Builders of assembly cells keep asking us for a long, low axis that shuttles a heavy fixture between stations, and we have nothing to offer. I'd like our own rack and pinion linear slide: one horizontal axis, about 120 a year. It carries 290 kg on top over at least 2.9 m, runs at 1 m/s or better, gets there in half a second and repeats to 0.1 mm. It lives in a clean, fenced hall with no chips or coolant. If the control loses it at full speed, it has to stop at either end with the payload on and nothing broken. With the power off it must stay put against a 500 N push. Topping up its lubricants mustn't mean taking the payload off.

In normal running everything except the payload stays inside 4.6 m long, 650 mm wide and 650 mm high, and the face the payload sits on is at most 220 mm above the machine frame. The crane lifts 500 kg. The frame is level, with ten pairs of holes for M12 screws put in from below, 180 mm apart across and every 400 mm along. The tooling takes eight M8 screws and two 8 mm dowels, on a fixed pattern 390 mm wide and 487 mm long. It brings two cables or hoses of its own, up to 16 mm thick. The cabinet runs one 230 V motor of up to 1 kW and reads 24 V switches.

We're a general machine builder: turning, milling on tables up to 2.5 m, long surface grinding, sheet metal, welding, heat treatment, printing and painting. Our suppliers do castings, extrusions, mouldings, gears and catalogue parts.

## Design

**What 290 kg at speed asks for**

I expect about 81 kg of carriage and drive, so 371 kg moves. The motor's rotor, seen through the gearing, acts like another 70 kg. Reaching 1 m/s in 0.5 s takes 441 × 2 = 880 N, and with 100 N allowed for seals and friction about 980 N. The hardest case is a runaway into an end stop.

**How long the rails must be**

The brief's 2.9 m of travel, plus 622 mm over the guide blocks and 55 mm of overrun at each end, comes to 3.63 m. Rails come in 4 m lengths, so I use them whole and gain travel: 3250 mm.

**Where the motor and cables go**

The energy chain lies beside the beam on the left and, with its bracket, reaches 346 mm from the middle. Motor and reducer are 375 mm long together. Laid out sideways from the beam's right wall, they would make the axis 346 + 150 + 375 = 871 mm wide. Standing upright on the carriage they keep it at 560 mm wide and 578 mm high. The tooling pattern is 487 mm long and the drive plate 138 mm, so they share a carriage plate of 410 × 680 mm, with the drive at its far end.

**A beam that lets the rails stay straight**

An aluminium extrusion would be lighter, but over 4 m and 10 K it grows 4000 × 11 × 10⁻⁶ × 10 = 0.44 mm more than the steel rails on it. I choose a 300 × 100 × 6 mm S235 tube on ten pads, one over each pair of frame holes.

A tube isn't straight enough for rails, so S355 seats are welded on top. The weldment is stress relieved and straightened, then rough milled and ground, pads first and then the seats. Each seat is two lengths of 1992 mm, which suits the 2.5 m milling table, though the 4.01 m weldment has to be rough milled in two settings; grinding finishes both lengths in one clamping. A rib ground with them locates the right rail on one side and the rack on the other, so the two run parallel.

**Guides larger than the weight needs**

Two size 35 rails, 230 mm apart, carry four blocks each. The weight averages only about 450 N a block. With blocks at the ends alone, 510 mm apart, a plain 20 mm steel plate would sag 0.14 mm with the payload's weight at mid-span. At 170 mm spacing the sag is a twenty-seventh of that. The price is more blocks to align and grease.

**Rack, pinion and motor**

A helical module 3 rack has a 10 mm tooth pitch, so a 25-tooth pinion moves 250 mm a turn. Through a 10:1 reducer, 3000 rpm gives 1.25 m/s. The 1 kW motor's 4.77 N m becomes 1140 N at 95% efficiency. That holds up to 2000 rpm, or 0.83 m/s; at 1 m/s its 1 kW leaves 950 N. A 750 W motor at 3000 rpm has 2.4 N m, or 570 N, and would spend the whole of every start in overload. Peak torque is 14.3 N m, which gives 3400 N at the rack and 136 N m at a reducer rated for 160.

The pinion hangs low. Its mesh is 73.5 mm from the first output bearing, and the two bearings are 24 mm apart, so 3.65 kN of tooth load puts 3.65 × 97.5 / 24 = 14.8 kN on that bearing at peak. The helical teeth also push along the shaft with 1.2 kN, 39.8 mm off its axis, which brings the bearing to about 15.7 kN in one direction of travel. I reckon its static rating at about 18 kN.

The drive plate slides on two keys that lie across the travel, and a jack screw sets the mesh. Four M8 screws at about 17 kN each hold 8 kN by friction (coefficient 0.12), against 3.4 kN of thrust.

**Stopping a runaway**

At 1.25 m/s the moving mass holds ½ × 371 × 1.25² = 290 J and the rotor about 55 J. If the motor keeps pushing at its peak over a 50 mm stroke, it adds 170 J, which makes 515 J. Hydraulic buffers of 620 J take that at about 515 / (0.05 × 0.8) = 12.9 kN.

Buffers in line with the carriage would add 138 mm at each end or take it from the travel. I put them along the beam's right wall, with one striker under the carriage running between them. The force then acts 178 mm off the middle and loads an outer block sideways with about 2 kN. The striker's root sees 12.9 kN × 101 mm on a 20 × 50 mm section, 156 MPa in S355.

Limit switches trip 3 mm past the range and the buffers start at 5 mm. At full speed that gap lasts 1.6 ms, so I don't count on the switch to cut the thrust in time.

**Cables, oil and switches**

The chain is 100 mm wide inside. Motor cables of 10 and 8 mm run in the middle, and a 22 mm lane on each side is free for the payload's lines. The links stop at straight, so the upper run, about 1.6 m at most, carries itself; whether it also carries the tooling's lines must be read from the maker's load chart before release. The tooling's lines set the bend: at 7.5 diameters a 16 mm cable wants a radius of 120 mm, and a chain of radius 75 mm, held at 83, would give √(83² − 33.5²) = 76 mm. So the chain has a radius of 125 mm and is held at 133, and at the tightest the cables bend to √(133² − 33.5²) = 129 mm. For that an aluminium riser on the chain bracket lifts the moving end by 2 × (133 − 83) = 100 mm.

A felt pinion oils the rack, fed by a 60 ml cartridge under the carriage's right edge. Two flags trip three slotted switches on the beam: home and both limits.

**Made here and bought in**

At 120 a year nothing justifies a mould or a casting pattern. Brackets, end plates, striker and drive plate are laser cut, and milled only where they fit something. The tray is folded from 2 mm sheet, in three like lengths and a short end. Round pieces are turned from C45. The carriage plate is laser cut from thick S355 plate, stress relieved and milled. Rails, blocks, rack, pinion, reducer, motor, buffers, chain and switches are catalogue parts.

**Putting it together and keeping it running**

Rails and blocks go onto the finished weldment first, then the racks, set to pitch with a gauge rack and drilled and reamed with their seats for dowels. End plates and tray are screwed on next. The carriage plate is pushed against the right-hand blocks and screwed down. The drive is lowered through a window beside the rack and slid into mesh. Motor, chain, cables and switches follow, and the buffers go in last. The oil cartridge unscrews by hand from below. An end plate comes off with two screws to let the blocks out; they are driven from below, so where the machine frame covers them the axis has to be lifted first.

**Check against the brief**

- Payload, 290 kg: met, about 450 N a block on average; even the whole 3.6 kN on one block is far under its static rating of 69 kN, which leaves ample room for an off-centre fixture.
- Travel, 2.9 m: met, 3.25 m.
- Speed, 1 m/s in half a second: met, 1.25 m/s. The start needs 980 N; the motor is rated for 1140 N up to 0.83 m/s and for 950 N at 1 m/s, so the last 30 N come briefly from its peak torque.
- Repeatability, 0.1 mm: missed if a station is approached from both sides, since 0.12 mm of tooth play and 0.06 mm from the reducer (5 arcmin at 39.8 mm) add up to 0.18 mm. From one side only, to be tested. So the control always closes in slowly from the same side, which costs time at some stations.
- Runaway: met for striker (156 of 345 MPa), buffers (515 of 620 J) and guides (of 69 kN a block, 2 kN sideways and 11 kN of tipping for each metre from the buffers up to the moving mass's centre). To be tested for the beam's 6 mm wall, where each stop bracket's root puts in 12.9 kN × 28 mm = 361 N m and may leave a dent. For the reducer, within its ratings only with a cap, and still to be tested. With the motor pushing at its full peak, thrust and rotor together would load it with about 195 N m against 160, and its front bearing with about 23 kN against 18. So the amplifier caps the motor at 7 N m, or 1670 N, still ample for a start. The buffer then gives (345 + 84) / 0.04 = 10.7 kN, the reducer gets (1670 + 70 × 9030 / 441) × 0.0398 = 124 N m and its bearing about 14 kN. The 18 kN is my own reckoning, so this still needs the supplier's emergency rating and a test.
- Power off, 500 N: met. The 10 N m brake holds 10 × 10 / 0.0398 = 2.5 kN.
- Envelope: met. Width is 560 mm of 650, height 578 mm of 650 and the load face 193 mm of 220. Length is about 4.21 m of 4.6, because the chain's loop passes the far end plate by some 180 mm.
- Mass, 500 kg: met with the payload off; with it on, the crane would face 701 kg. The pieces add up to about 411 kg, 36 more than I first budgeted.
- Frame and tooling holes: met, with ten pairs of M12 threads at 180 × 400 mm, and eight M8 threads and two 8 mm dowel holes on 390 × 487 mm.
- Cabinet: met, one 230 V motor of 1 kW and three 24 V switches.
- Payload's lines, 16 mm: met for room, in 22 mm lanes, and for bending with ordinary chain cables, which want 120 mm at 7.5 diameters and get 129. Some hoses want more, so the tooling's own lines must be checked for that bend, and their weight against the chain's load chart.
- Lubrication with the payload on: met for the oil. Greasing is to be tested, as one nipple on the right sits in a 22 mm gap between striker and oil block.

Two other weak spots aren't settled. The rack and the striker's lane are open and rely on the fence. The pinion can draw fingers in, so the manual makes it a condition of use that the fence's gate stays locked until the carriage stands and the drive's torque is off. The cell builders have yet to be asked whether their gates can do that; if not, rack and lane need covers. The felt pinion's screw lies under the payload, so changing the felt means lifting the payload off. Unless the buyer agrees to that, the axle must be fixed from below.

The torque cap, the approach from one side and the gate lock have no shape in the model. They stand on the sheet for the first start: the gate lock is seen to hold with the torque on before the carriage first moves, and no axis runs at speed or with its payload before all three are seen to work.

design.py (build123d, millimetres) builds the pieces and their assembly, and ends with product, the parts list, where each made piece names the folder of its shop programs. Its other words: bodies: what moves as one, the first standing still; joins: how the copies of a body hold; joints: a tree, each at 0 in the pose drawn; holds_by: the pair that keeps a setting, or hand, or load; stops: copies that meet at the end of a range; loops: pins that close a linkage; couples: gears, screws, belts and cables; cables: drawn only; order: each copy with the way it comes from, and how far; show: about six seconds of the product at work; stands: false if it is held, hung or bolted down; mounted: what a wall, door or bench holds; limp: a chain's hinge; in_place: wound, tied or threaded where it sits; carries: the load of its use; yearly: how many are made in a year; spec: the ratings, loads, sizes and flows of such a product; drives: what moves each axis; tools: tool points with their payload; unit: two parts of one bought reducer or screw; tolerances: datums, sizes and fits that matter, by piece. Part 1 of 3:

FILE: design.py
"""Rack and pinion linear slide: a welded steel beam with two profile rails and a helical rack
and a carriage that a servo motor drives along it through a planetary reducer.
x across the beam from its middle, y along it from the near end, z up from the floor."""
import math

from build123d import *


# Base weldment
RAIL_L, RAIL_END_GAP = 4000, 6  # one whole rail lies between the end plates
BEAM_L, BEAM_W, BEAM_H, BEAM_R = RAIL_L + 2 * RAIL_END_GAP, 300, 100, 12
BEAM_WALL = 6
PAD_W, PAD_L, PAD_T, PAD_HOLES_APART, PAD_PITCH = 240, 60, 15, 180, 400
PAD_YS = range(PAD_PITCH // 2, BEAM_L, PAD_PITCH)
PAD_RELIEF_D = 18  # in the beam, over each M12: room for the tap and the screw's tip
PLATE_T, END_PLATE_H, PLATE_R = 8, 140, 2
END_LUG_SIZE, END_LUG_SCREWS = (200, 30, 20), [(-75, 18), (75, 18)]  # each plate is screwed on from below, and comes off for the blocks
SEAT_PITCH, SEAT_GAP = 2000, 8  # each seat is two lengths, for the 2.5 m table
SEAT_H, RAIL_SEAT_W = 10, 40
RACK_SEAT_W, RIB_H = 90, 15  # the rib is the datum of the rack and of the right rail
RUN_OUT_W, RUN_OUT_DEPTH = 3.4, 1  # a groove for the grinding wheel along each side of the rib
TOOL_RELIEF_D, DOWEL_VENT_D = 13, 6  # in the beam: room for taps and reamer, but no way through for the dowels
BEAM_TOP = PAD_T + BEAM_H
SEAT_TOP = BEAM_TOP + SEAT_H

# Profile rail guide, size 35 with flanged blocks, to ISO 12090-1
GAUGE = 230
RAIL_XS = (-GAUGE / 2, GAUGE / 2)
RAIL_W, RAIL_H = 34, 29
RAIL_FLANK = [(17, 0), (17, 8), (12.5, 12.5), (12.5, 17), (14.5, 19.8), (17, 21), (17, 24.5), (14.8, 26), (13.5, 29)]
RAIL_HOLE_YS = range(60, BEAM_L, 80)
PLUG_D, PLUG_T, RAIL_BORE_DEPTH = 14, 3.3, 12
BLOCK_W, BLOCK_H, BLOCK_L, BLOCK_BODY_W, BLOCK_FLANGE_T, BLOCK_CLEAR, BLOCK_PLAY = 100, 48, 80, 70, 18, 7.5, 0.04
BLOCK_HOLES = (82, 62)
CAP_L, SEAL_L, NIPPLE_Z = 13, 3, 39
CAP_SCREWS, CAP_SCREW_SUNK = [(-26, 24), (26, 24)], 2

# Rack and pinion: module 3, helix 19 deg 31' 42", 250 mm a turn
MODULE, PRESSURE_ANGLE, TOOTH_PITCH, BACKLASH = 3, 20, 10, 0.12
HELIX = math.degrees(math.acos(math.pi * MODULE / TOOTH_PITCH))
RACK_SIZE, RACK_L, END_RACK_L, RACK_GAP = 29, 1000, 960, 0.6
RACK_BACK_X, RACK_START = 62, 20
RACK_YS = range(RACK_START, BEAM_L - END_RACK_L, RACK_L)
RACK_HOLE_IN, RACK_BORE_DEPTH = 9, 9
RACK_HOLE_YS = [62.5 + 125 * k for k in range(8)]
RACK_DOWEL_YS = (35, 910)
DOWEL_D, DOWEL_L, DOWEL_OVER = 8, 35, 0.01  # the rack's m6 dowels are driven into holes reamed H7
RACK_HOLE_X = RACK_BACK_X - RACK_HOLE_IN
PITCH_LINE_X = RACK_BACK_X - RACK_SIZE + MODULE
MESH_Z = SEAT_TOP + RACK_SIZE / 2
PINION_TEETH, PINION_FACE, PINION_L, PINION_HUB_D = 25, 30, 55, 60
PINION_RECESS_D, PINION_RECESS_H = 46, 12
SHAFT_D, SHAFT_END, SHAFT_SHOULDER = 32, 65, 14  # output shaft of a 115 frame reducer, below its flange
KEY_W, KEY_H, KEY_L, KEY_SEAT, KEYWAY_TO, KEY_Z = 10, 8, 36, 5, 19.3, -43  # DIN 6885 A
SPACER_D, SPACER_BORE = 44, 32.2
END_WASHER_D, END_WASHER_T, END_WASHER_BORE = 44, 10, 13
FELT_TEETH, FELT_FACE = 22, 28
AXLE_D, AXLE_L, AXLE_COLLAR_D, AXLE_COLLAR_L = 12, 54, 20, 19
AXLE_GROOVE_AT, AXLE_GROOVE_W, AXLE_PLAY = 49.8, 1.15, 0.1
AXLE_OIL_D, AXLE_OIL_AT, AXLE_OIL_DEPTH, AXLE_PORT_AT, AXLE_PORT_THREAD = 3, 33, 36, 14, 6.5
AXLE_BORE_D, AXLE_BORE_DEPTH = 9.5, 8
OIL_X, OIL_Y, OIL_BLOCK_SIZE, OIL_SCREW_YS, OIL_PORT_AT = 188, 512, (30, 52, 25), (-18, 18), 10
OIL_THREAD, OIL_PITCH, OIL_THREAD_L, OIL_CORE_D, OIL_CORE_L = 13.16, 1.337, 11, 11.8, 18.5  # G1/4
CARTRIDGE_D, CARTRIDGE_L, CARTRIDGE_NECK_AF, CARTRIDGE_NECK_L, CARTRIDGE_STEM_L = 52, 54, 21, 8, 8
OIL_TUBE_D, OIL_WAY_D, FITTING_D, FITTING_L, FITTING_STEM_L = 4, 2.5, 8, 14, 5
CLIP_D, CLIP_OUT, CLIP_T = 9, 18.5, 1.1  # DIN 6799
PINION_R = PINION_TEETH * TOOTH_PITCH / math.tau
DRIVE_X = PITCH_LINE_X - PINION_R
FELT_X = PITCH_LINE_X - FELT_TEETH * TOOTH_PITCH / math.tau

# Carriage; places along y count from its near edge
CARRIAGE_Y, TRAVEL = 720, (-670, 2580)
CARRIAGE_W, CARRIAGE_L, CARRIAGE_T, EDGE_BREAK = 410, 680, 20, 1
BLOCK_YS = [70 + 170 * k for k in range(4)]
BLOCK_SCREWS = [(x + i * BLOCK_HOLES[0] / 2, y + j * BLOCK_HOLES[1] / 2) for x in RAIL_XS for y in BLOCK_YS for i in (-1, 1) for j in (-1, 1)]
BLOCK_BORE_D, BLOCK_BORE_DEPTH = 17.5, 11
SHOULDER_W, SHOULDER_H = 12, 3.5  # under the plate; the four right-hand blocks lie against it
SHOULDER_X, SHOULDER_YS = RAIL_XS[1] - BLOCK_W / 2, (BLOCK_YS[0] - BLOCK_L / 2, BLOCK_YS[-1] + BLOCK_L / 2)
LOAD_HOLES = [(-195, 20), (195, 20), (-82, 65), (82, 65), (-82, 230), (82, 230), (172, 337), (-195, 507)]
LOAD_DOWELS = [(-82, 314), (82, 314)]
FELT_Y, DRIVE_Y = 410, 610
PINION_WINDOW_D, UNMESH = 96, 6.5  # the drive is lowered beside the rack and slid into mesh
WINDOW_X = DRIVE_X - UNMESH / 2
DRIVE_PLATE_XS, DRIVE_PLATE_L, DRIVE_PLATE_T = (-132, 112), 138, 10
SCREW_ROWS = (-44, 44)
DRIVE_SCREWS = [(x, y) for x in (-96, 96) for y in SCREW_ROWS]
MESH_ADJUST = 1.5  # each way
DRIVE_KEYS, KEY_SLOT_DEPTH = [(-88, 22), (80, 22)], 4.3  # they lie across the travel and back up the screws against the thrust
KEY_SLOT_W = KEY_W + 0.06  # sliding seat D10 to DIN 6885
KEY_SLOT_L, KEY_SLOTS = KEY_L + UNMESH + 2 * MESH_ADJUST, [(x + UNMESH / 2, y) for x, y in DRIVE_KEYS]
LUG_X, LUG_W, LUG_L, LUG_R = 18, 25, 22, 6.5  # the jack screw bears on this lug
CHAIN_BRACKET_XS, CHAIN_BRACKET_YS = (-346, -134), (-76, 70)
BRACKET_SCREWS = [(-178, y) for y in SCREW_ROWS]
ADJUSTER_XS, ADJUSTER_EAR_W, ADJUSTER_T, ADJUSTER_H, ADJUSTER_EAR_H = (-38, 8), 14, 20, 16, 32
ADJUSTER_SCREW_XS, JACK_Y, JACK_Z, JACK_L = (-30, 0), 12, 16, 35
HOLDER_X = -68
CARRIAGE_Z = SEAT_TOP + BLOCK_H
CARRIAGE_TOP = CARRIAGE_Z + CARRIAGE_T
REDUCER_Z = CARRIAGE_TOP + DRIVE_PLATE_T

# End stops: a striker under the carriage's right edge runs between two hydraulic buffers on the beam's right wall
STOP_X, STOP_Z = 178, 34  # the buffers' axis
LIMIT_PAST, BUFFER_PAST = 3, 5  # beyond each end of the range
STRIKER_Y, STRIKER_T, STRIKER_H, STRIKER_R = 390, 20, 154, 6
STRIKER_FOOT_L, STRIKER_FOOT_H, STRIKER_ROOT_L, STRIKER_NOSE_L, STRIKER_NOSE_H = 148, 38, 50, 40, 35
STRIKER_SCREW_YS, SHEAR_PIN_D, SHEAR_PIN_BORE, SHEAR_PIN_L, SHEAR_PIN_DEPTH = (-65, -39, 39, 65), 12, 11.97, 28, 14.5
BUFFER_D, BUFFER_PITCH, BUFFER_L, BUFFER_STROKE = 33, 1.5, 188, 50  # M33 x 1.5
BUFFER_HEAD_D, BUFFER_HEAD_L, BUFFER_ROD_D, BUFFER_ROD_L, BUFFER_RING_D, BUFFER_RING_T = 29, 8, 12, 90, 42, 8
STOP_T, STOP_R, STOP_BORE, STOP_ROOT_ZS, STOP_SET = 20, 24, 33.5, (PAD_T + BEAM_R, 72), 80  # it is set back from the buffer's tip
BUFFER_YS = [CARRIAGE_Y + end + STRIKER_Y + way * (STRIKER_NOSE_L / 2 + BUFFER_PAST) for end, way in zip(TRAVEL, (-1, 1))]

# Planetary reducer, 115 frame; heights from its flange
REDUCER_FLANGE, REDUCER_FLANGE_T, REDUCER_D, PILOT_D, REDUCER_CIRCLE = 120, 15, 118, 110, 130
RING_Z, ADAPTER_Z, ADAPTER_ROUND_Z, ADAPTER_SQUARE_Z, REDUCER_H = 45, 89, 108, 124, 165
CLAMP_X, CLAMP_Z = -21, 130
HUB_D, HUB_L, HUB_SLIT, CLAMP_GRIP = 58, 18, 2, 9
STAGE_MODULE, SUN_TEETH, PLANET_TEETH, STAGE_SHIFT, STAGE_BACKLASH = 0.8, 12, 48, 0.3, 0.06
PLANET_Z, PLANET_FACE, PLANET_ANGLES = 58, 22, (0, 120, 240)
OUTPUT_BEARING_ZS, INPUT_BEARING_Z = (1, 25), 91
LIP_SQUEEZE = 0.9  # of the shaft seals
RING_TEETH = SUN_TEETH + 2 * PLANET_TEETH
PLANET_ORBIT = STAGE_MODULE * (SUN_TEETH + PLANET_TEETH) / 2
RATIO = 1 + RING_TEETH / SUN_TEETH

# Servo motor, 130 frame; heights from its flange
MOTOR_FLANGE, MOTOR_FLANGE_T, MOTOR_CIRCLE, MOTOR_W, MOTOR_LAND, MOTOR_RIB = 130, 12, 145, 128, 86, 9
SHIELD_Z, CAP_Z, MOTOR_H, ENCODER_CAP_D, CAP_FLAT = 142, 157, 210, 92, 1
POWER_Z, POWER_X, ENCODER_Z, ENCODER_X = 112, 88, 180, 54
ELBOW_REACH, ELBOW_OUTLET, SHELL_D, SHELL_L = 70, 42, 30, 14
SADDLE_SIZE, SADDLE_SCREWS_APART = (9, 38, 8), 31
LEAD_WAY_D, BRAKE_D, WINDING_HEAD = 16, 90, 16
MOTOR_SHAFT_D, MOTOR_SHAFT_L, STATOR_D, STATOR_BORE, STACK_ZS = 22, 55, 112, 70, (42, 87)
RATED_TORQUE, PEAK_TORQUE, TOP_RPM, EFFICIENCY = 4.77, 14.3, 3000, 0.95

# Chain tray and energy chain
CHAIN_X, TRAY_Z = -267, 35
TRAY_Y, TRAY_L, TRAY_W, TRAY_H, SHEET_T, BEND_R = 25, 3875, 140, 50, 2, 2
TRAY_RAMP_L, TRAY_RAMP_H = 150, 14
BRACKET_REACH, BRACKET_L, ANCHOR_L, ANCHOR_Y = 180, 155, 110, 150
TRAY_PITCH, TRAY_GAP = 1130, 0.5  # like lengths, cut across a stock sheet and butted on the brackets
*TRAY_YS, TRAY_END_Y = range(TRAY_Y, TRAY_Y + TRAY_L, TRAY_PITCH)
NEAR_BRACKET_YS = (618, 1190)
LAST_BRACKET_Y = 3630
BRACKET_YS = [*(start - TRAY_Y + y for start in TRAY_YS for y in NEAR_BRACKET_YS), LAST_BRACKET_Y]
CHAIN_SCREW_XS, TRAY_SCREW_YS, TRAY_HOLE_D = (-38, 38), (-50, 50), 7
LINKS, LYING_LINKS = 65, 31  # the first links are hinged like the rest, but never leave the tray, and count as base
LINK_PITCH, LINK_W, LINK_H, LINK_INSIDE = 67, 128, 54, 100
LINK_BEND, END_BACK_BEND = 31, 5  # the links stop at straight, so that the upper run carries itself; only the moving end pivots back
CHEEK_R, CHEEK_T, LINK_PIN_D, LINK_PLAY = 24, 6.9, 16, 0.2
BAR_L, BAR_T, GROOVE_L, GROOVE_PITCH = 36, 8, 46, 5
COVER_YS, COVER_RECESS, TONGUE_T, TONGUE_LAP = (8, 50), 3.5, 3, 7
CHAIN_END_L, CHAIN_FOOT_T, CHAIN_END_BREAK, CHAIN_FOOT_BEVEL = 96, 9, 3, 5
TIE_SLOT, TIE_SLOTS_APART, TIE_TUNNEL_H, FIXED_TIE_Y, MOVING_TIE_Y = (3, 5.5), 10, 3, -45, 24
END_HOLE_YS, END_HOLE_ZS, END_HOLE_DEPTH = (45, 80), (-12, 12), 8
FIXED_PIVOT_Y, MOVING_PIVOT_Y, CHAIN_RISE, CHAIN_RISE_RUN = 130, 1425, 34, 1250
FIXED_SCREW_Y, MOVING_SCREW_Y = 110, 1388
FIXED_PIVOT_Z = TRAY_Z + SHEET_T + LINK_H / 2
RISER_SIZE = (96, 24, 100)  # under the moving end; it opens the chain's loop to a radius of 133, for the payload's cables
MOVING_PIVOT_Z = REDUCER_Z + RISER_SIZE[2] + LINK_H / 2

# Wiring and sensors
POWER_D, ENCODER_D, LEAD_D, CABLE_XS = 10, 8, 4, (-15, 15)
INSERT_W, INSERT_T, CLAMP_H, CLAMP_SQUEEZE = 96, 16, 16, 1
INSERT_MIDDLE_W, INSERT_EAR_H = 56, 6  # over each ear a lane 22 wide stays open for the payload's cables and hoses
SOCKET_BLOCK_H, SOCKET_THREAD, SOCKET_PITCH = 33, 20, 1.5
GLAND_D, GLAND_L = 18, 14
ANGLE_T, ANGLE_R = 3, 3  # sheet and radii of the flag and the sensor brackets
SENSOR_X, SENSOR_Z, SENSOR_T, SENSOR_HOLES_APART, HOME_AHEAD = 176.5, 53, 7, 19, 20
SENSOR_BRACKET_L, SENSOR_BRACKET_OUT, SENSOR_BRACKET_H, SENSOR_SLOT_YS, SENSOR_ADJUST = 55, 44, 14, (20, 42), 3
FLAG_YS, FLAG_L, FLAG_DROP, FLAG_FOOT, FLAG_SCREWS = (176, 597), 60, 108, 29, [(16, -18), (16, 18)]  # one for each end
NEAR_LIMIT_Y, FAR_LIMIT_Y = (CARRIAGE_Y + end + y + way * (FLAG_L / 2 + LIMIT_PAST) for end, y, way in zip(TRAVEL, FLAG_YS, (-1, 1)))
SENSOR_YS, SENSOR_WAYS = (NEAR_LIMIT_Y, NEAR_LIMIT_Y + HOME_AHEAD, FAR_LIMIT_Y), (-1, 1, 1)  # near limit, home, far limit, and the side of each bracket
BOX_Y, BOX_Z, BOX_SIZE, BOX_SCREW_YS, BOX_PORT_ZS = 60, 42, (24, 90, 42), (-30, 30), (13, 0, -13)
LEAD_CLIP_YS, LEAD_CLIP_Z, LEAD_CLIP_DROP, EARTH_Y, EARTH_Z = range(560, 3700, 500), 42, 10, 60, 85

SINK = 0.2  # countersunk heads lie this far under the face
COUNTERSINK = {d: 2.24 * d + 2 * SINK for d in (8, 12)}
CLEARANCE = {3: 3.4, 5: 5.5, 6: 6.6, 8: 9, 10: 11}
CAP_HEAD = {3: (5.5, 2.5), 5: (8.5, 4), 6: (10, 5), 8: (13, 6), 10: (16, 8), 12: (18, 10)}  # ISO 4762: head, key
THREAD_PITCH = {3: 0.5, 5: 0.8, 6: 1, 8: 1.25, 10: 1.5, 12: 1.75}
BUTTON_HEAD = {5: (9.5, 3), 6: (10.5, 4)}  # ISO 7380: head, key
TAP_DRILL = {3: 2.5, 5: 4.2, 6: 5, 8: 6.8, 12: 10.2}
BLIND_THREAD, TAP_ROOM = {5: 10, 6: 12, 8: 14}, 2.5
ON_Z = (Align.CENTER, Align.CENTER, Align.MIN)
UNDER_Z = (Align.CENTER, Align.CENTER, Align.MAX)
CUT = Mode.SUBTRACT

REDUCER_SCREWS = [(i * REDUCER_CIRCLE / 8**0.5, j * REDUCER_CIRCLE / 8**0.5) for i in (-1, 1) for j in (-1, 1)]
MOTOR_SCREWS = [(i * MOTOR_CIRCLE / 8**0.5, j * MOTOR_CIRCLE / 8**0.5) for i in (-1, 1) for j in (-1, 1)]
RAIL_SCREWS = [(x, y) for x in RAIL_XS for y in RAIL_HOLE_YS]
RACK_SCREWS = [(RACK_HOLE_X, start + y) for start in RACK_YS for y in RACK_HOLE_YS]
RACK_DOWELS = [(RACK_HOLE_X, start + y) for start in RACK_YS for y in RACK_DOWEL_YS]
PAD_HOLES = [(side * PAD_HOLES_APART / 2, y) for y in PAD_YS for side in (-1, 1)]
END_PLATE_HOLES = [(x, end) for x, y in END_LUG_SCREWS for end in (y, BEAM_L - y)]
TRAY_SCREWS = [(x, y) for x in CHAIN_SCREW_XS for y in TRAY_SCREW_YS]
TRAY_FIXINGS = [(x, bracket + y) for bracket in BRACKET_YS for x, y in TRAY_SCREWS]
TRAY_HOLES = [*((x, FIXED_SCREW_Y) for x in CHAIN_SCREW_XS), *TRAY_FIXINGS]
STRIKER_SCREWS = [(STOP_X, STRIKER_Y + y) for y in STRIKER_SCREW_YS]
OIL_SCREWS = [(OIL_X, OIL_Y + y) for y in OIL_SCREW_YS]
FLAG_FIXINGS = [(SENSOR_X + x, flag + y) for flag in FLAG_YS for x, y in FLAG_SCREWS]
CHAIN_END_SCREWS = [(CHAIN_X + x, MOVING_SCREW_Y - CARRIAGE_Y - DRIVE_Y) for x in CHAIN_SCREW_XS]
SENSOR_BRACKET_SCREWS = [(y + way * (SENSOR_T / 2 + slot), SENSOR_Z) for y, way in zip(SENSOR_YS, SENSOR_WAYS) for slot in SENSOR_SLOT_YS]
BOX_SCREWS = [(BOX_Y + y, BOX_Z) for y in BOX_SCREW_YS]
WALL_SCREWS = [(EARTH_Y, EARTH_Z), *BOX_SCREWS, *SENSOR_BRACKET_SCREWS, *((y, LEAD_CLIP_Z) for y in LEAD_CLIP_YS)]


# ---------------------------------------------------------------- shared sketches and features

def outline(points, plane=Plane.XZ):
    """A closed outline; on XZ it is the half section (r, z) of a round piece."""
    with BuildSketch(plane) as sketch:
        with BuildLine():
            Polyline(*points, close=True)
        make_face()
    return sketch.sketch


def stepped(start, *steps, bore=0):
    """Half section of a shaft that begins at z = start; each step is (diameter, z of its end)."""
    points, z = [(bore / 2, start)], start
    for d, end in steps:
        points += [(d / 2, z), (d / 2, end)]
        z = end
    return outline([*points, (bore / 2, z)])


def ring(bore, outside, height, edge=0):
    with BuildPart() as part:
        Cylinder(outside / 2, height, align=ON_Z)
        Hole(bore / 2)
        if edge:
            chamfer(part.edges().filter_by(GeomType.CIRCLE), edge)
    return part.part


def tapped_hole(d):
    """The room of a blind tapped hole, down from z = 0."""
    core, depth = TAP_DRILL[d] / 2, BLIND_THREAD[d]
    with BuildPart() as room:
        revolve(outline([(0, 0), (d / 2, 0), (d / 2, -depth), (core, -depth), (core, -depth - TAP_ROOM),
                         (0, -depth - TAP_ROOM - core * math.tan(math.radians(20)))]), Axis.Z)
    return room.part


def gear_outline(module, teeth, backlash, helix=0, shift=0, turn=0, addendum=1, dedendum=1.25):
    """Transverse section of an involute gear, with a tooth at the angle turn."""
    radius = module * teeth / 2 / math.cos(math.radians(helix))
    angle = math.atan(math.tan(math.radians(PRESSURE_ANGLE)) / math.cos(math.radians(helix)))
    base, tip, root = radius * math.cos(angle), radius + (addendum + shift) * module, radius - (dedendum - shift) * module
    thickness = math.pi * radius / teeth + 2 * shift * module * math.tan(angle) - backlash

    def flank(r, side, tooth):
        roll = math.acos(min(base / r, 1))
        a = math.radians(turn) + math.tau * tooth / teeth + side * (thickness / 2 / radius + math.tan(angle) - angle - math.tan(roll) + roll)
        return r * math.cos(a), r * math.sin(a)

    radii = [root + (tip - root) * k / 6 for k in range(7)]
    with BuildSketch() as sketch:
        with BuildLine():
            for tooth in range(teeth):
                for side in (-1, 1):
                    Spline(*(flank(r, side, tooth) for r in radii))
                ThreePointArc(*(flank(tip, side, tooth) for side in (-1, 0, 1)))
                ThreePointArc(flank(root, 1, tooth), flank(root, 0, tooth + 0.5), flank(root, -1, tooth + 1))
        make_face()
    return sketch.sketch


def helical_teeth(teeth, face, mesh_height, backlash):
    """A left-hand gear on z = 0; a tooth points along +x at mesh_height."""
    twist = 360 * math.tan(math.radians(HELIX)) / (teeth * TOOTH_PITCH)
    section = gear_outline(MODULE, teeth, backlash, HELIX, turn=twist * mesh_height)
    return Solid.extrude_linear_with_rotation(section.face(), (0, 0, 0), (0, 0, face), -twist * face)


def bent_angle(leg_x, leg_y, width, plane):
    """Bent sheet with rounded corners, the outside of its bend at the origin."""
    with BuildPart() as angle:
        with BuildSketch(plane) as sketch:
            Polygon((0, 0), (leg_x, 0), (leg_x, ANGLE_T), (ANGLE_T, ANGLE_T), (ANGLE_T, leg_y), (0, leg_y), align=None)
            fillet(sketch.vertices().sort_by_distance((ANGLE_T, ANGLE_T))[0], ANGLE_R)
            fillet(sketch.vertices().sort_by_distance((0, 0))[0], ANGLE_R + ANGLE_T)
        extrude(amount=width / 2, both=True)
        fillet(angle.edges().group_by(SortBy.LENGTH)[0], ANGLE_R)
    return angle.part


def rail_section(play=0):
    with BuildSketch(Plane.XZ) as sketch:
        Polygon(*RAIL_FLANK, *((-x, z) for x, z in reversed(RAIL_FLANK)), align=None)
        if play:
            offset(amount=play, kind=Kind.INTERSECTION)
    return sketch.sketch


# ---------------------------------------------------------------- base

def make_base_beam():
    with BuildPart() as beam:
        with BuildSketch(Plane.XZ):
            with Locations((0, BEAM_H / 2)):
                RectangleRounded(BEAM_W, BEAM_H, BEAM_R)
                RectangleRounded(BEAM_W - 2 * BEAM_WALL, BEAM_H - 2 * BEAM_WALL, BEAM_R - BEAM_WALL, mode=CUT)
        extrude(amount=-BEAM_L)
        with Locations(*((x, y, BEAM_H) for x, y in RAIL_SCREWS + RACK_SCREWS)):
            Hole(TOOL_RELIEF_D / 2, 2 * BEAM_WALL)
        with Locations(*((x, y, BEAM_H) for x, y in RACK_DOWELS)):
            CounterSinkHole(DOWEL_VENT_D / 2, TOOL_RELIEF_D / 2, 2 * BEAM_WALL, counter_sink_angle=90)
        for d, holes in ((PAD_RELIEF_D, PAD_HOLES), (CLEARANCE[8], END_PLATE_HOLES)):
            with Locations(*(Pos(x, y) * Rot(180, 0, 0) for x, y in holes)):
                Hole(d / 2, 2 * BEAM_WALL)
        with Locations(*(Pos(BEAM_W / 2, y, z - PAD_T) * Rot(0, 90, 0) for y, z in WALL_SCREWS)):  # M5
            Hole(5 / 2, 2 * BEAM_WALL)
    return beam.part


def make_foot_pad():
    with BuildPart() as pad:
        with BuildSketch():
            RectangleRounded(PAD_W, PAD_L, 5)
            with GridLocations(PAD_HOLES_APART, 0, 2, 1):  # M12: the machine frame's screws come from below
                Circle(12 / 2, mode=CUT)
        extrude(amount=PAD_T)
    return pad.part


def make_end_plate():
    with BuildPart() as plate:
        with BuildSketch():
            RectangleRounded(BEAM_W, END_PLATE_H, PLATE_R)
        extrude(amount=PLATE_T)
    return plate.part


def make_end_plate_lug():
    """Welded to an end plate; it lies on the floor of the tube."""
    with BuildPart() as lug:
        Box(*END_LUG_SIZE, align=(Align.CENTER, Align.MIN, Align.MIN))
        with Locations(*END_LUG_SCREWS):  # M8
            Hole(8 / 2)
    return lug.part


def make_rail_seat():
    with BuildPart() as seat:
        with Locations((0, SEAT_PITCH / 2)):
            Box(RAIL_SEAT_W, SEAT_PITCH - SEAT_GAP, SEAT_H, align=ON_Z)
        with Locations(*((0, y) for y in RAIL_HOLE_YS if y < SEAT_PITCH)):  # M8
            Hole(8 / 2)
    return seat.part


def make_rack_seat():
    with BuildPart() as seat:
        rib, right = RAIL_XS[1] - RAIL_W / 2, RAIL_XS[1] + RAIL_W / 2
        left = right - RACK_SEAT_W
        section = [(left, 0), (right, 0), (right, SEAT_H), (rib, SEAT_H), (rib, RIB_H), (RACK_BACK_X, RIB_H), (RACK_BACK_X, SEAT_H), (left, SEAT_H)]
        extrude(outline(section, Plane.XZ.offset(-SEAT_GAP / 2)), SEAT_PITCH - SEAT_GAP, dir=(0, 1, 0))
        with Locations((RACK_BACK_X - RUN_OUT_W, 0, SEAT_H), (rib, 0, SEAT_H)):
            Box(RUN_OUT_W, SEAT_PITCH, RUN_OUT_DEPTH, align=(Align.MIN, Align.MIN, Align.MAX), mode=CUT)
        with Locations(*((x, y) for x, y in RAIL_SCREWS + RACK_SCREWS if x > 0 and y < SEAT_PITCH)):  # M8
            Hole(8 / 2)
        with Locations(*((x, y) for x, y in RACK_DOWELS if y < SEAT_PITCH)):
            Hole(DOWEL_D / 2)
    return seat.part


def tray_support(length, holes):
    """A plate that stands out from the beam; its origin lies under the tray's middle."""
    with BuildPart() as plate:
        with BuildSketch() as sketch:
            with Locations((-BEAM_W / 2 - CHAIN_X - BRACKET_REACH / 2, 0)):
                Rectangle(BRACKET_REACH, length)
            fillet(sketch.vertices().group_by(Axis.X)[0], PLATE_R)
            with Locations(*holes):  # M6
                Circle(6 / 2, mode=CUT)
        extrude(amount=PLATE_T)
    return plate.part


def make_tray_bracket():
    return tray_support(BRACKET_L, TRAY_SCREWS)


def make_anchor_bracket():
    return tray_support(ANCHOR_L, [(x, FIXED_SCREW_Y - ANCHOR_Y) for x in CHAIN_SCREW_XS])


def make_stop_bracket():
    """An eye for a buffer, welded to the beam's right wall."""
    wall = BEAM_W / 2 - STOP_X
    low, high = (Vector(wall, z - STOP_Z) for z in STOP_ROOT_ZS)
    under, over = (root.normalized().rotate(Axis.Z, way * math.degrees(math.acos(STOP_R / root.length))) * STOP_R for root, way in ((low, 1), (high, -1)))
    with BuildPart() as bracket:
        with BuildSketch():
            with BuildLine():
                Polyline(over, high, low, under)
                ThreePointArc(under, (STOP_R, 0), over)
            make_face()
            Circle(STOP_BORE / 2, mode=CUT)
        extrude(amount=STOP_T)
    return bracket.part


def tray_channel(start, end):
    """The tray from y = start to end, with its origin at the start."""
    with BuildPart() as tray:
        with BuildSketch(Plane.XZ) as section:
            Rectangle(TRAY_W, TRAY_H, align=(Align.CENTER, Align.MIN))
            with Locations((0, SHEET_T)):
                Rectangle(TRAY_W - 2 * SHEET_T, TRAY_H, align=(Align.CENTER, Align.MIN), mode=CUT)
            fillet(section.vertices().group_by(Axis.Y)[1], BEND_R)
            fillet(section.vertices().group_by(Axis.Y)[0], BEND_R + SHEET_T)
        extrude(amount=start - end)
        with Locations(*((x, y - start) for x, y in TRAY_HOLES if start < y < end)):
            Hole(TRAY_HOLE_D / 2)
    return tray.part


def make_chain_tray():
    return tray_channel(TRAY_Y, TRAY_Y + TRAY_PITCH - TRAY_GAP)


def make_chain_tray_end():
    """Its walls fall toward the open end."""
    length = TRAY_Y + TRAY_L - TRAY_END_Y
    with BuildPart() as tray:
        add(tray_channel(TRAY_END_Y, TRAY_END_Y + length))
        ramp = outline([(length - TRAY_RAMP_L, TRAY_H), (length, TRAY_RAMP_H), (length, TRAY_H)], Plane.YZ)
        extrude(ramp, TRAY_W, both=True, mode=CUT)
    return tray.part


# ---------------------------------------------------------------- guides

def make_guide_rail():
    with BuildPart() as rail:
        extrude(Pos(0, RAIL_END_GAP) * rail_section(), RAIL_L, dir=(0, 1, 0))
        with Locations(*((0, y, RAIL_H) for y in RAIL_HOLE_YS)):
            CounterBoreHole(CLEARANCE[8] / 2, PLUG_D / 2, RAIL_BORE_DEPTH, RAIL_H)
    return rail.part


def make_rail_plug():
    with BuildPart() as plug:
        Cylinder(PLUG_D / 2, PLUG_T, align=UNDER_Z)  # sold 0.3 larger, and drawn as pressed in
        chamfer(plug.edges().sort_by(Axis.Z)[0], 0.5)
    return plug.part


def make_guide_block():
    with BuildPart() as block:
        side = [(BLOCK_BODY_W / 2, BLOCK_CLEAR), (BLOCK_BODY_W / 2, BLOCK_H - BLOCK_FLANGE_T), (BLOCK_W / 2 - 2, BLOCK_H - BLOCK_FLANGE_T),
                (BLOCK_W / 2, BLOCK_H - BLOCK_FLANGE_T + 2), (BLOCK_W / 2, BLOCK_H), (RAIL_W / 2, BLOCK_H), (RAIL_W / 2, BLOCK_H - 1)]
        extrude(outline([*side, *((-x, z) for x, z in reversed(side))]), BLOCK_L / 2, both=True)
        extrude(rail_section(BLOCK_PLAY), BLOCK_L, both=True, mode=CUT)  # four rows of balls bear here
        with GridLocations(*BLOCK_HOLES, 2, 2):  # M10
            Hole(10 / 2)
        with Locations(*(Pos(x, 0, z) * Rot(turn, 0, 0) * Pos(0, 0, BLOCK_L / 2) for x, z in CAP_SCREWS for turn in (-90, 90))):  # M3
            Hole(3 / 2, 8)
    return block.part


def make_block_end_cap():
    """Ball return cap with its lip seal."""
    with BuildPart() as cap:
        height = BLOCK_H - 1 - BLOCK_CLEAR
        for inset, length in ((0.5, CAP_L), (1.5, CAP_L + SEAL_L)):
            with BuildSketch(Plane.XZ):
                with Locations((0, BLOCK_CLEAR + height / 2)):
                    RectangleRounded(BLOCK_BODY_W - 2 * inset, height - 2 * inset, 3)
            extrude(amount=-length)
        extrude(rail_section(2 * BLOCK_PLAY), BLOCK_L, both=True, mode=CUT)
        with Locations(*(Pos(x, CAP_L + SEAL_L, z) * Rot(-90, 0, 0) for x, z in CAP_SCREWS)):
            CounterBoreHole(CLEARANCE[3] / 2, 6.5 / 2, CAP_SCREW_SUNK)
        with Locations(Pos(0, CAP_L + SEAL_L, NIPPLE_Z) * Rot(-90, 0, 0)):
            Hole(6 / 2, 8)
    return cap.part


def make_grease_nipple():
    """DIN 71412 C: the head points along +x, so that a gun reaches it from the side, between two blocks."""
    with BuildPart() as nipple:
        Box(9, 9, 14, align=ON_Z)
        Cylinder(6 / 2, 7, align=UNDER_Z)
        head = Plane.XZ.shift_origin((0, 0, 9.5))
        revolve(outline([(0, 0), (0, 3), (7, 3), (9, 2.2), (11, 3.25), (14, 2.2), (14, 0)], head), Axis(head.origin, head.x_dir))
        with Locations(head.origin):
            Cylinder(1, 20, align=UNDER_Z, mode=CUT)
        with Locations(Pos(head.origin) * Pos(-2, 0) * Rot(0, 90, 0)):
            Cylinder(1.25, 20, align=ON_Z, mode=CUT)
    return nipple.part


# ---------------------------------------------------------------- rack and pinion

def rack(length):
    """Right-hand helical rack: back on x = 0, teeth toward -x; the ends run along tooth gaps."""
    slope, lean = math.tan(math.radians(PRESSURE_ANGLE)) / math.cos(math.radians(HELIX)), math.tan(math.radians(HELIX))
    root = 2.25 * MODULE - RACK_SIZE
    foot, crest = TOOTH_PITCH / 4 + 1.25 * MODULE * slope, TOOTH_PITCH / 4 - MODULE * slope
    points = [(0, length - RACK_GAP / 2), (0, RACK_GAP / 2), (root, RACK_GAP / 2)]
    for y in range(TOOTH_PITCH // 2, length, TOOTH_PITCH):
        points += [(root, y - foot), (-RACK_SIZE, y - crest), (-RACK_SIZE, y + crest), (root, y + foot)]
    with BuildPart() as bar:
        underside = Plane(origin=(0, lean * RACK_SIZE / 2, 0))
        extrude(outline([*points, (root, length - RACK_GAP / 2)], underside), RACK_SIZE * math.hypot(1, lean), dir=Vector(0, -lean, 1).normalized())
        with Locations(*((-RACK_HOLE_IN, y, RACK_SIZE) for y in RACK_HOLE_YS)):
            CounterBoreHole(CLEARANCE[8] / 2, PLUG_D / 2, RACK_BORE_DEPTH, RACK_SIZE)
        with Locations(*((-RACK_HOLE_IN, y) for y in RACK_DOWEL_YS)):
            Hole(DOWEL_D / 2)
    return bar.part


def make_rack():
    return rack(RACK_L)


def make_end_rack():
    return rack(END_RACK_L)


def make_pinion():
    """Takes the reducer's 32 shaft with its key to DIN 6885."""
    with BuildPart() as pinion:
        add(helical_teeth(PINION_TEETH, PINION_FACE, RACK_SIZE / 2, BACKLASH))
        hub, bore = PINION_HUB_D / 2, SHAFT_D / 2
        revolve(outline([(0, PINION_FACE), (hub, PINION_FACE), (hub, PINION_L - 1), (hub - 1, PINION_L), (0, PINION_L)]), Axis.Z)
        revolve(outline([(0, 0), (PINION_RECESS_D / 2, 0), (PINION_RECESS_D / 2, PINION_RECESS_H), (bore, PINION_RECESS_H),
                         (bore, PINION_L - 1), (bore + 1, PINION_L), (0, PINION_L)]), Axis.Z, mode=CUT)
        Box(KEYWAY_TO, KEY_W, PINION_L, align=(Align.MIN, Align.CENTER, Align.MIN), mode=CUT)
    return pinion.part


SPACER_L = REDUCER_Z - SHAFT_SHOULDER - SEAT_TOP - PINION_L


def make_pinion_spacer():
    return ring(SPACER_BORE, SPACER_D, SPACER_L, 0.5)


def make_shaft_end_plate():
    with BuildPart() as plate:
        add(ring(END_WASHER_BORE, END_WASHER_D, END_WASHER_T, 0.5))
        with Locations((0, 0, END_WASHER_T)):
            CounterSinkHole(END_WASHER_BORE / 2, COUNTERSINK[12] / 2, counter_sink_angle=90)
    return plate.part


def make_parallel_key():
    with BuildPart() as key:
        with BuildSketch(Plane.YZ):
            SlotOverall(KEY_L, KEY_W, rotation=90)
        extrude(amount=KEY_H)
    return key.part


def make_felt_pinion():
    with BuildPart() as felt:
        add(helical_teeth(FELT_TEETH, FELT_FACE, FELT_FACE / 2, 2 * BACKLASH))
        Hole(AXLE_D / 2)
    return felt.part


def make_felt_axle():
    """Hangs from the carriage by an M5 screw. Oil enters by the port in its collar, and leaves inside the felt."""
    collar, journal, groove, core = AXLE_COLLAR_D / 2, (AXLE_D - AXLE_PLAY) / 2, CLIP_D / 2, TAP_DRILL[5] / 2
    groove_end = AXLE_GROOVE_AT + AXLE_GROOVE_W
    with BuildPart() as axle:
        revolve(outline([(0, 0), (collar, 0), (collar, -AXLE_COLLAR_L), (journal, -AXLE_COLLAR_L), (journal, -AXLE_GROOVE_AT), (groove, -AXLE_GROOVE_AT),
                         (groove, -groove_end), (journal, -groove_end), (journal, 0.5 - AXLE_L), (journal - 0.5, -AXLE_L), (0, -AXLE_L)]), Axis.Z)
        CounterBoreHole(core, 5 / 2, BLIND_THREAD[5], AXLE_OIL_DEPTH)
        with Locations(Pos(0, 0, -AXLE_OIL_AT) * Rot(0, 90, 0)):
            Hole(AXLE_OIL_D / 2)
        with Locations(Pos(0, collar, -AXLE_PORT_AT) * Rot(-90, 0, 0)):  # M5
            CounterBoreHole(core, 5 / 2, AXLE_PORT_THREAD, collar - 0.5)
    return axle.part


def make_oil_block():
    """Takes the lubricator's G1/4 stem from below, and the tube's M5 fitting from the left."""
    width, _, height = OIL_BLOCK_SIZE
    with BuildPart() as block:
        Box(*OIL_BLOCK_SIZE, align=UNDER_Z)
        with Locations(*((0, y) for y in OIL_SCREW_YS)):
            Hole(CLEARANCE[6] / 2)
        with Locations(Pos(0, 0, -height) * Rot(180, 0, 0)):
            CounterBoreHole(OIL_CORE_D / 2, OIL_THREAD / 2, OIL_THREAD_L, OIL_CORE_L)
        with Locations(Pos(-width / 2, 0, -OIL_PORT_AT) * Rot(0, -90, 0)):
            Hole(5 / 2, width / 2)
    return block.part


def make_lubricator():
    """Oil cartridge with a gas cell; it hangs from its stem."""
    with BuildPart() as cartridge:  # its piston and cell are left out
        revolve(stepped(-CARTRIDGE_L, (CARTRIDGE_D, -CARTRIDGE_NECK_L)), Axis.Z)
        fillet(cartridge.edges().filter_by(GeomType.CIRCLE), 6)
        with BuildSketch():
            RegularPolygon(CARTRIDGE_NECK_AF / 2, 6, major_radius=False)
        extrude(amount=-CARTRIDGE_NECK_L)
        Cylinder(OIL_THREAD / 2, CARTRIDGE_STEM_L, align=ON_Z)
        with Locations((0, 0, CARTRIDGE_STEM_L)):
            Hole(6 / 2, CARTRIDGE_STEM_L + CARTRIDGE_NECK_L)
    return cartridge.part


def make_oil_fitting():
    """Push-in fitting, M5 to a tube of 4; the key goes into its bore."""
    with BuildPart() as fitting:
        revolve(stepped(-FITTING_STEM_L, (5, 0), (FITTING_D, FITTING_L)), Axis.Z)
        with Locations((0, 0, FITTING_L)):
            CounterBoreHole(OIL_WAY_D / 2, OIL_TUBE_D / 2, FITTING_L - 3)
    return fitting.part


# ---------------------------------------------------------------- carriage

def make_carriage_plate():
    with BuildPart() as plate:
        with BuildSketch():
            with Locations((0, CARRIAGE_L / 2)):
                RectangleRounded(CARRIAGE_W, CARRIAGE_L, PLATE_R)
        extrude(amount=CARRIAGE_T)
        chamfer(plate.edges().filter_by(Plane.XY), EDGE_BREAK)
        with Locations((SHOULDER_X, SHOULDER_YS[0])):
            Box(SHOULDER_W, SHOULDER_YS[1] - SHOULDER_YS[0], SHOULDER_H, align=(Align.MAX, Align.MIN, Align.MAX))
        with BuildSketch(Plane.XY.offset(CARRIAGE_T)):
            with Locations(*((x, DRIVE_Y + y) for x, y in DRIVE_KEYS)):
                SlotOverall(KEY_L, KEY_W)
        extrude(amount=-KEY_H / 2, mode=CUT)
        with Locations(*((x, y, CARRIAGE_T) for x, y in BLOCK_SCREWS)):
            CounterBoreHole(CLEARANCE[10] / 2, BLOCK_BORE_D / 2, BLOCK_BORE_DEPTH)
        with Locations(*LOAD_HOLES, *((x, DRIVE_Y + y) for x, y in DRIVE_SCREWS + BRACKET_SCREWS)):  # M8
            Hole(8 / 2)
        with Locations(*LOAD_DOWELS):  # H7
            Hole(DOWEL_D / 2)
        with Locations((WINDOW_X, DRIVE_Y)):
            Hole(PINION_WINDOW_D / 2)
        with Locations((FELT_X, FELT_Y, CARRIAGE_T)):
            CounterBoreHole(CLEARANCE[5] / 2, AXLE_BORE_D / 2, AXLE_BORE_DEPTH)
        with Locations(Pos(STOP_X, STRIKER_Y) * Rot(180, 0, 0)):  # H7
            Hole(SHEAR_PIN_D / 2, SHEAR_PIN_DEPTH)
        # Blind threads in the underside and the far edge
        underside, far_edge = Rot(180, 0, 0), Pos(0, CARRIAGE_L, CARRIAGE_T / 2) * Rot(-90, 0, 0)
        for d, places in ((8, [Pos(x, y) * underside for x, y in STRIKER_SCREWS]),
                          (6, [*(Pos(x, 0) * far_edge for x in ADJUSTER_SCREW_XS), *(Pos(x, y) * underside for x, y in OIL_SCREWS)]),
                          (5, [Pos(HOLDER_X, 0) * far_edge, *(Pos(x, y) * underside for x, y in FLAG_FIXINGS)])):
            hole = tapped_hole(d)
            with Locations(*places):
                add(hole, mode=CUT)
    return plate.part


def make_drive_plate():
    """Takes the 115 frame reducer: pilot 110 H8, four M8 on a circle of 130."""
    (left, right), back = DRIVE_PLATE_XS, DRIVE_PLATE_L / 2
    with BuildPart() as plate:
        with BuildSketch() as sketch:
            Polygon((left, -back), (right, -back), (right, back), (LUG_X + LUG_W, back), (LUG_X + LUG_W, back + LUG_L),
                    (LUG_X, back + LUG_L), (LUG_X, back), (left, back), align=None)
            roots = [v for v in sketch.vertices() if v.Y == back and left < v.X < right]
            fillet([v for v in sketch.vertices() if v not in roots], PLATE_R)
            fillet([sketch.vertices().sort_by_distance(v)[0] for v in roots], LUG_R)
            with Locations(*DRIVE_SCREWS):
                SlotCenterToCenter(2 * MESH_ADJUST, CLEARANCE[8], mode=CUT)
        extrude(amount=DRIVE_PLATE_T)
        with BuildSketch():  # it slides on two keys to DIN 6885 while the mesh is set
            with Locations(*KEY_SLOTS):
                SlotOverall(KEY_SLOT_L, KEY_SLOT_W)
        extrude(amount=KEY_SLOT_DEPTH, mode=CUT)
        with Locations((DRIVE_X, 0, DRIVE_PLATE_T)):
            CounterSinkHole(PILOT_D / 2, PILOT_D / 2 + 0.5, counter_sink_angle=90)
        with Locations(*(Pos(DRIVE_X + x, y) * Rot(180, 0, 0) for x, y in REDUCER_SCREWS)):
            CounterSinkHole(CLEARANCE[8] / 2, COUNTERSINK[8] / 2, counter_sink_angle=90)
    return plate.part


def make_chain_bracket():
    (left, right), (near, far) = CHAIN_BRACKET_XS, CHAIN_BRACKET_YS
    with BuildPart() as bracket:
        with BuildSketch():
            with Locations((left, near)):
                RectangleRounded(right - left, far - near, PLATE_R, align=Align.MIN)
        extrude(amount=DRIVE_PLATE_T)
        with Locations(*BRACKET_SCREWS):
            Hole(CLEARANCE[8] / 2)
        with Locations(*CHAIN_END_SCREWS):
            Hole(CLEARANCE[6] / 2)
    return bracket.part


def make_chain_riser():
    """Stands on the chain bracket and carries the chain's moving end; M6 threads in its top and its foot."""
    with BuildPart() as riser:
        Box(*RISER_SIZE, align=ON_Z)
        hole = tapped_hole(6)
        with Locations(*(Pos(x, 0, RISER_SIZE[2]) for x in CHAIN_SCREW_XS), *(Pos(x, 0) * Rot(180, 0, 0) for x in CHAIN_SCREW_XS)):
            add(hole, mode=CUT)
    return riser.part


def make_adjuster_block():
    (left, right), low = ADJUSTER_XS, -ADJUSTER_H / 2
    with BuildPart() as block:
        ear = right - ADJUSTER_EAR_W
        extrude(outline([(left, low), (right, low), (right, low + ADJUSTER_EAR_H), (ear, low + ADJUSTER_EAR_H), (ear, -low), (left, -low)]),
                ADJUSTER_T, dir=(0, 1, 0))
        with Locations(*(Pos(x, 0) * Rot(90, 0, 0) for x in ADJUSTER_SCREW_XS)):
            Hole(CLEARANCE[6] / 2)
        with Locations(Pos(0, JACK_Y, JACK_Z) * Rot(0, 90, 0)):  # M6
            Hole(6 / 2)
    return block.part


def make_striker():
    """A plate on edge: four screws in its foot take the tipping moment, the pin between them the shear."""
    side = [(STRIKER_FOOT_L / 2, 0), (STRIKER_FOOT_L / 2, -STRIKER_FOOT_H), (STRIKER_ROOT_L / 2, -STRIKER_FOOT_H),
            (STRIKER_NOSE_L / 2, STRIKER_NOSE_H - STRIKER_H), (STRIKER_NOSE_L / 2, -STRIKER_H)]
    with BuildPart() as striker:
        with BuildSketch(Plane.YZ) as sketch:
            Polygon(*((-y, z) for y, z in side), *reversed(side), align=None)
            fillet([v for v in sketch.vertices() if v.Y == -STRIKER_H or abs(v.X) == STRIKER_ROOT_L / 2], STRIKER_R)
        extrude(amount=STRIKER_T / 2, both=True)
        with Locations(*((0, y) for y in STRIKER_SCREW_YS)):
            Hole(CLEARANCE[8] / 2)
        Hole(SHEAR_PIN_BORE / 2, SHEAR_PIN_DEPTH)  # the m6 pin is pressed in
    return striker.part


def make_buffer():
    """The threaded body of a hydraulic buffer; z = 0 is the tip of its plunger, whose head stops on the body."""
    front = -BUFFER_HEAD_L - BUFFER_STROKE
    with BuildPart() as buffer:  # its piston, orifices and return spring are left out
        revolve(stepped(-BUFFER_L, (BUFFER_D, front)), Axis.Z)
        chamfer(buffer.edges().filter_by(GeomType.CIRCLE), 1)
        with Locations((0, 0, front)):
            Hole(BUFFER_ROD_D / 2, BUFFER_ROD_L + 1)
    return buffer.part


def make_buffer_plunger():
    with BuildPart() as plunger:
        revolve(stepped(-BUFFER_HEAD_L - BUFFER_ROD_L, (BUFFER_ROD_D - 0.06, -BUFFER_HEAD_L), (BUFFER_HEAD_D, 0)), Axis.Z)
        fillet(plunger.edges().filter_by(GeomType.CIRCLE).sort_by(Axis.Z)[-1], 2)
    return plunger.part


def make_buffer_lock_ring():
    """M33 x 1.5, slotted for a hook spanner."""
    with BuildPart() as lock:
        add(ring(BUFFER_D, BUFFER_RING_D, BUFFER_RING_T))
        with PolarLocations(BUFFER_RING_D / 2, 4):
            Box(4, 5, BUFFER_RING_T, align=ON_Z, mode=CUT)
    return lock.part


# ---------------------------------------------------------------- planetary reducer

def make_reducer_housing():
    with BuildPart() as housing:  # the unit's own tie screws and circlips are left out, as are the motor's
        with BuildSketch() as flange:
            Rectangle(REDUCER_FLANGE, REDUCER_FLANGE)
            chamfer(flange.vertices(), 4)
            with Locations(*REDUCER_SCREWS):  # M8
                Circle(8 / 2, mode=CUT)
        extrude(amount=REDUCER_FLANGE_T)
        revolve(stepped(-8, (PILOT_D - 0.04, 0), (REDUCER_D, RING_Z)), Axis.Z)
        chamfer(housing.edges().filter_by(GeomType.CIRCLE).sort_by(Axis.Z)[0], 0.5)
        revolve(stepped(-8, (80, 19), (72, 25), (80, RING_Z)), Axis.Z, mode=CUT)  # seal and bearing seats
    return housing.part


def make_ring_gear():
    with BuildPart() as gear:
        Cylinder(REDUCER_D / 2, ADAPTER_Z - RING_Z, align=ON_Z)
        chamfer(gear.edges().filter_by(GeomType.CIRCLE), 0.5)
        gaps = gear_outline(STAGE_MODULE, RING_TEETH, -STAGE_BACKLASH, shift=-STAGE_SHIFT, turn=180 / RING_TEETH, addendum=1.25, dedendum=0.9)
        extrude(gaps, ADAPTER_Z - RING_Z, dir=(0, 0, 1), mode=CUT)
    return gear.part


def make_motor_adapter():
    """Takes a 130 frame motor: pilot 110, four M8 on a circle of 145."""
    with BuildPart() as adapter:
        with BuildSketch(Plane.XY.offset(ADAPTER_Z)):
            RectangleRounded(MOTOR_FLANGE, MOTOR_FLANGE, 14)
        extrude(amount=REDUCER_H - ADAPTER_Z)
        flare = [(REDUCER_D / 2, ADAPTER_Z), (REDUCER_D / 2, ADAPTER_ROUND_Z), (MOTOR_FLANGE / 2 + 1, ADAPTER_SQUARE_Z), (90, 148), (90, REDUCER_H)]
        revolve(outline([(0, ADAPTER_Z), *flare, (0, REDUCER_H)]), Axis.Z, mode=Mode.INTERSECT)
        revolve(stepped(ADAPTER_Z, (54, INPUT_BEARING_Z), (62, 107), (76, REDUCER_H - 7), (PILOT_D, REDUCER_H)), Axis.Z, mode=CUT)
        with Locations(*((x, y, REDUCER_H) for x, y in MOTOR_SCREWS)):
            Hole(8 / 2, 18)
        with Locations(Pos(CLAMP_X, -MOTOR_FLANGE / 2, CLAMP_Z) * Rot(90, 0, 0)):  # the key's way to the clamp screw
            Hole(6, MOTOR_FLANGE / 2)
    return adapter.part

def make_planet_carrier():
    """Output shaft and carrier in one."""
    with BuildPart() as carrier:
        revolve(stepped(-SHAFT_END, (SHAFT_D - 0.02, -SHAFT_SHOULDER), (40, 43), (48, 47), (78, PLANET_Z - 0.5)), Axis.Z)
        chamfer(carrier.edges().filter_by(GeomType.CIRCLE).sort_by(Axis.Z)[0], 1)
        with Locations((0, 0, PLANET_Z - 0.5)), PolarLocations(PLANET_ORBIT, len(PLANET_ANGLES)):
            Cylinder(6, PLANET_FACE + 1, align=ON_Z)
        revolve(stepped(PLANET_Z + PLANET_FACE + 0.5, (70, ADAPTER_Z - 3), bore=24), Axis.Z)
        with BuildSketch(Plane.YZ.offset(SHAFT_D / 2 - KEY_SEAT)):
            with Locations((0, KEY_Z)):
                SlotOverall(KEY_L, KEY_W, rotation=90)
        extrude(amount=KEY_H, mode=CUT)
        with Locations((0, 0, -SHAFT_END)):  # M12
            Cylinder(12 / 2, 28, align=ON_Z, mode=CUT)
    return carrier.part


def make_planet_gear():
    with BuildPart() as planet:
        extrude(gear_outline(STAGE_MODULE, PLANET_TEETH, STAGE_BACKLASH, shift=-STAGE_SHIFT, turn=180 / PLANET_TEETH), PLANET_FACE, dir=(0, 0, 1))
        Hole(18 / 2)
    return planet.part


def make_planet_needle_cage():
    return ring(12.04, 18, PLANET_FACE)


def make_sun_shaft():
    """Sun gear, bearing seat and the slit hub that clamps the motor's shaft."""
    with BuildPart() as sun:
        extrude(Pos(0, 0, PLANET_Z) * gear_outline(STAGE_MODULE, SUN_TEETH, STAGE_BACKLASH, shift=STAGE_SHIFT), ADAPTER_Z - PLANET_Z, dir=(0, 0, 1))
        revolve(stepped(ADAPTER_Z, (35, 105), (40, CLAMP_Z - HUB_L / 2), (HUB_D, CLAMP_Z + HUB_L / 2)), Axis.Z)
        with Locations((0, 0, CLAMP_Z + HUB_L / 2)):
            Hole(MOTOR_SHAFT_D / 2, 31)
            Box(HUB_D, HUB_SLIT, HUB_L, align=(Align.MAX, Align.CENTER, Align.MAX), mode=CUT)
        with Locations((0, 0, CLAMP_Z - HUB_L / 2)):  # frees the two jaws
            Box(HUB_D, HUB_D, HUB_SLIT, align=(Align.MAX, Align.CENTER, Align.MAX), mode=CUT)
        with Locations(Pos(CLAMP_X, -CLAMP_GRIP, CLAMP_Z) * Rot(90, 0, 0)):  # M8
            Hole(8 / 2)
            Hole(CLEARANCE[8] / 2, CLAMP_GRIP)
            Cylinder(7, HUB_D / 2, align=ON_Z, mode=CUT)
    return sun.part


def bearing_ring(bore, outside, width, inner):
    """One ring of a sealed ball bearing."""
    race = round(bore + 0.32 * (outside - bore), 1)  # the balls count with the outer ring
    return ring(bore, race, width) if inner else ring(race + 0.06, outside, width)


def make_output_bearing(inner):
    return bearing_ring(40, 80, 18, inner)  # 6208


def make_input_bearing(inner):
    return bearing_ring(35, 62, 14, inner)  # 6007


def lip_seal(bore, outside):
    with BuildPart() as seal:
        r, out = bore / 2 - LIP_SQUEEZE, outside / 2
        revolve(outline([(r + 1, 0), (out, 0), (out, 7), (out - 2, 7), (out - 2, 2), (r + 3, 2), (r + 2, 6), (r, 5)]), Axis.Z)
    return seal.part


def make_output_seal():
    return lip_seal(40, 80)


# ---------------------------------------------------------------- servo motor

def motor_section(z):
    """A square whose corners are notched for the flange screws."""
    with BuildSketch(Plane.XY.offset(z)) as sketch:
        Rectangle(MOTOR_W, MOTOR_LAND)
        Rectangle(MOTOR_LAND, MOTOR_W)
        fillet(sketch.vertices(), 3)
    return sketch.sketch


def make_motor_flange():
    with BuildPart() as flange:
        with BuildSketch():
            RectangleRounded(MOTOR_FLANGE, MOTOR_FLANGE, 14)
        extrude(amount=MOTOR_FLANGE_T)
        chamfer(flange.edges().group_by(Axis.Z)[-1], 1)
        with Locations(*MOTOR_SCREWS):
            Hole(CLEARANCE[8] / 2)
        revolve(stepped(-6, (PILOT_D - 0.04, 0), (64, 21)), Axis.Z)
        revolve(stepped(-6, (42, 4), (52, 21)), Axis.Z, mode=CUT)  # seal and bearing seats
    return flange.part


def receptacle(boss):
    """Square boss and threaded shell of a size 20 circular connector, along +x from the boss's face."""
    with BuildPart() as shell:
        with BuildSketch(Plane.YZ):
            RectangleRounded(boss, boss, 4)
        extrude(amount=-30)
        with BuildSketch(Plane.YZ):
            Circle(SHELL_D / 2)
        extrude(amount=SHELL_L)
    return shell.part


def lead_way(z):
    """Section of the passage through a receptacle and the wall behind it."""
    with BuildSketch(Plane.YZ) as way:
        with Locations((0, z)):
            Circle(LEAD_WAY_D / 2)
    return way.sketch


def make_motor_housing():
    with BuildPart() as housing:
        extrude(motor_section(MOTOR_FLANGE_T), SHIELD_Z - MOTOR_FLANGE_T)
        with BuildSketch(Plane.XY.offset(MOTOR_FLANGE_T)):  # each side follows the stator between two ribs
            Rectangle(MOTOR_FLANGE, MOTOR_LAND - 2 * MOTOR_RIB)
            Rectangle(MOTOR_LAND - 2 * MOTOR_RIB, MOTOR_FLANGE)
            Circle(MOTOR_W / 2 - 0.5, mode=CUT)
        extrude(amount=SHIELD_Z - MOTOR_FLANGE_T, mode=CUT)
        add(Pos(POWER_X, 0, POWER_Z) * receptacle(42))
        extrude(lead_way(POWER_Z), POWER_X + SHELL_L, mode=CUT)
        Hole(STATOR_D / 2)
    return housing.part


def make_motor_end_shield():
    with BuildPart() as shield:
        extrude(motor_section(SHIELD_Z), CAP_Z - SHIELD_Z)
        chamfer(shield.edges().group_by(Axis.Z)[-1], 1.5)
        revolve(stepped(CAP_Z, (56, CAP_Z + 4)), Axis.Z)
        revolve(stepped(SHIELD_Z, (47, CAP_Z), (38, CAP_Z + 4)), Axis.Z, mode=CUT)  # the rear bearing floats
        with Locations((0, 0, CAP_Z)), PolarLocations(32, 4):  # posts of the encoder board
            Cylinder(3, 23, align=ON_Z)
    return shield.part


def make_encoder_cap():
    with BuildPart() as cap:
        revolve(stepped(CAP_Z, (ENCODER_CAP_D, MOTOR_H)), Axis.Z)
        fillet(cap.edges().filter_by(GeomType.CIRCLE).sort_by(Axis.Z)[-1], 4)
        with Locations((0, 0, CAP_Z)), PolarLocations(ENCODER_CAP_D / 2 - CAP_FLAT, 2, 90):  # a flat on the front and on the back
            Box(2 * CAP_FLAT, ENCODER_CAP_D, MOTOR_H, align=(Align.MIN, Align.CENTER, Align.MIN), mode=CUT)
        add(Pos(ENCODER_X, 0, ENCODER_Z) * receptacle(38))
        extrude(lead_way(ENCODER_Z), ENCODER_X + SHELL_L, mode=CUT)
        with Locations((0, 0, CAP_Z + 6)), PolarLocations(ENCODER_CAP_D / 2, 4, 45):  # flutes, each with a screw head
            Cylinder(9, MOTOR_H, align=ON_Z, mode=CUT)
            with Locations((-4.5, 0)):
                Cylinder(3.5, 3, align=ON_Z)
        with BuildSketch(Plane.XY.offset(CAP_Z)):
            Circle(ENCODER_CAP_D / 2 - 3)
            with PolarLocations(ENCODER_CAP_D / 2, 4, 45):
                Circle(12, mode=CUT)
        extrude(amount=MOTOR_H - CAP_Z - 3, mode=CUT)
    return cap.part
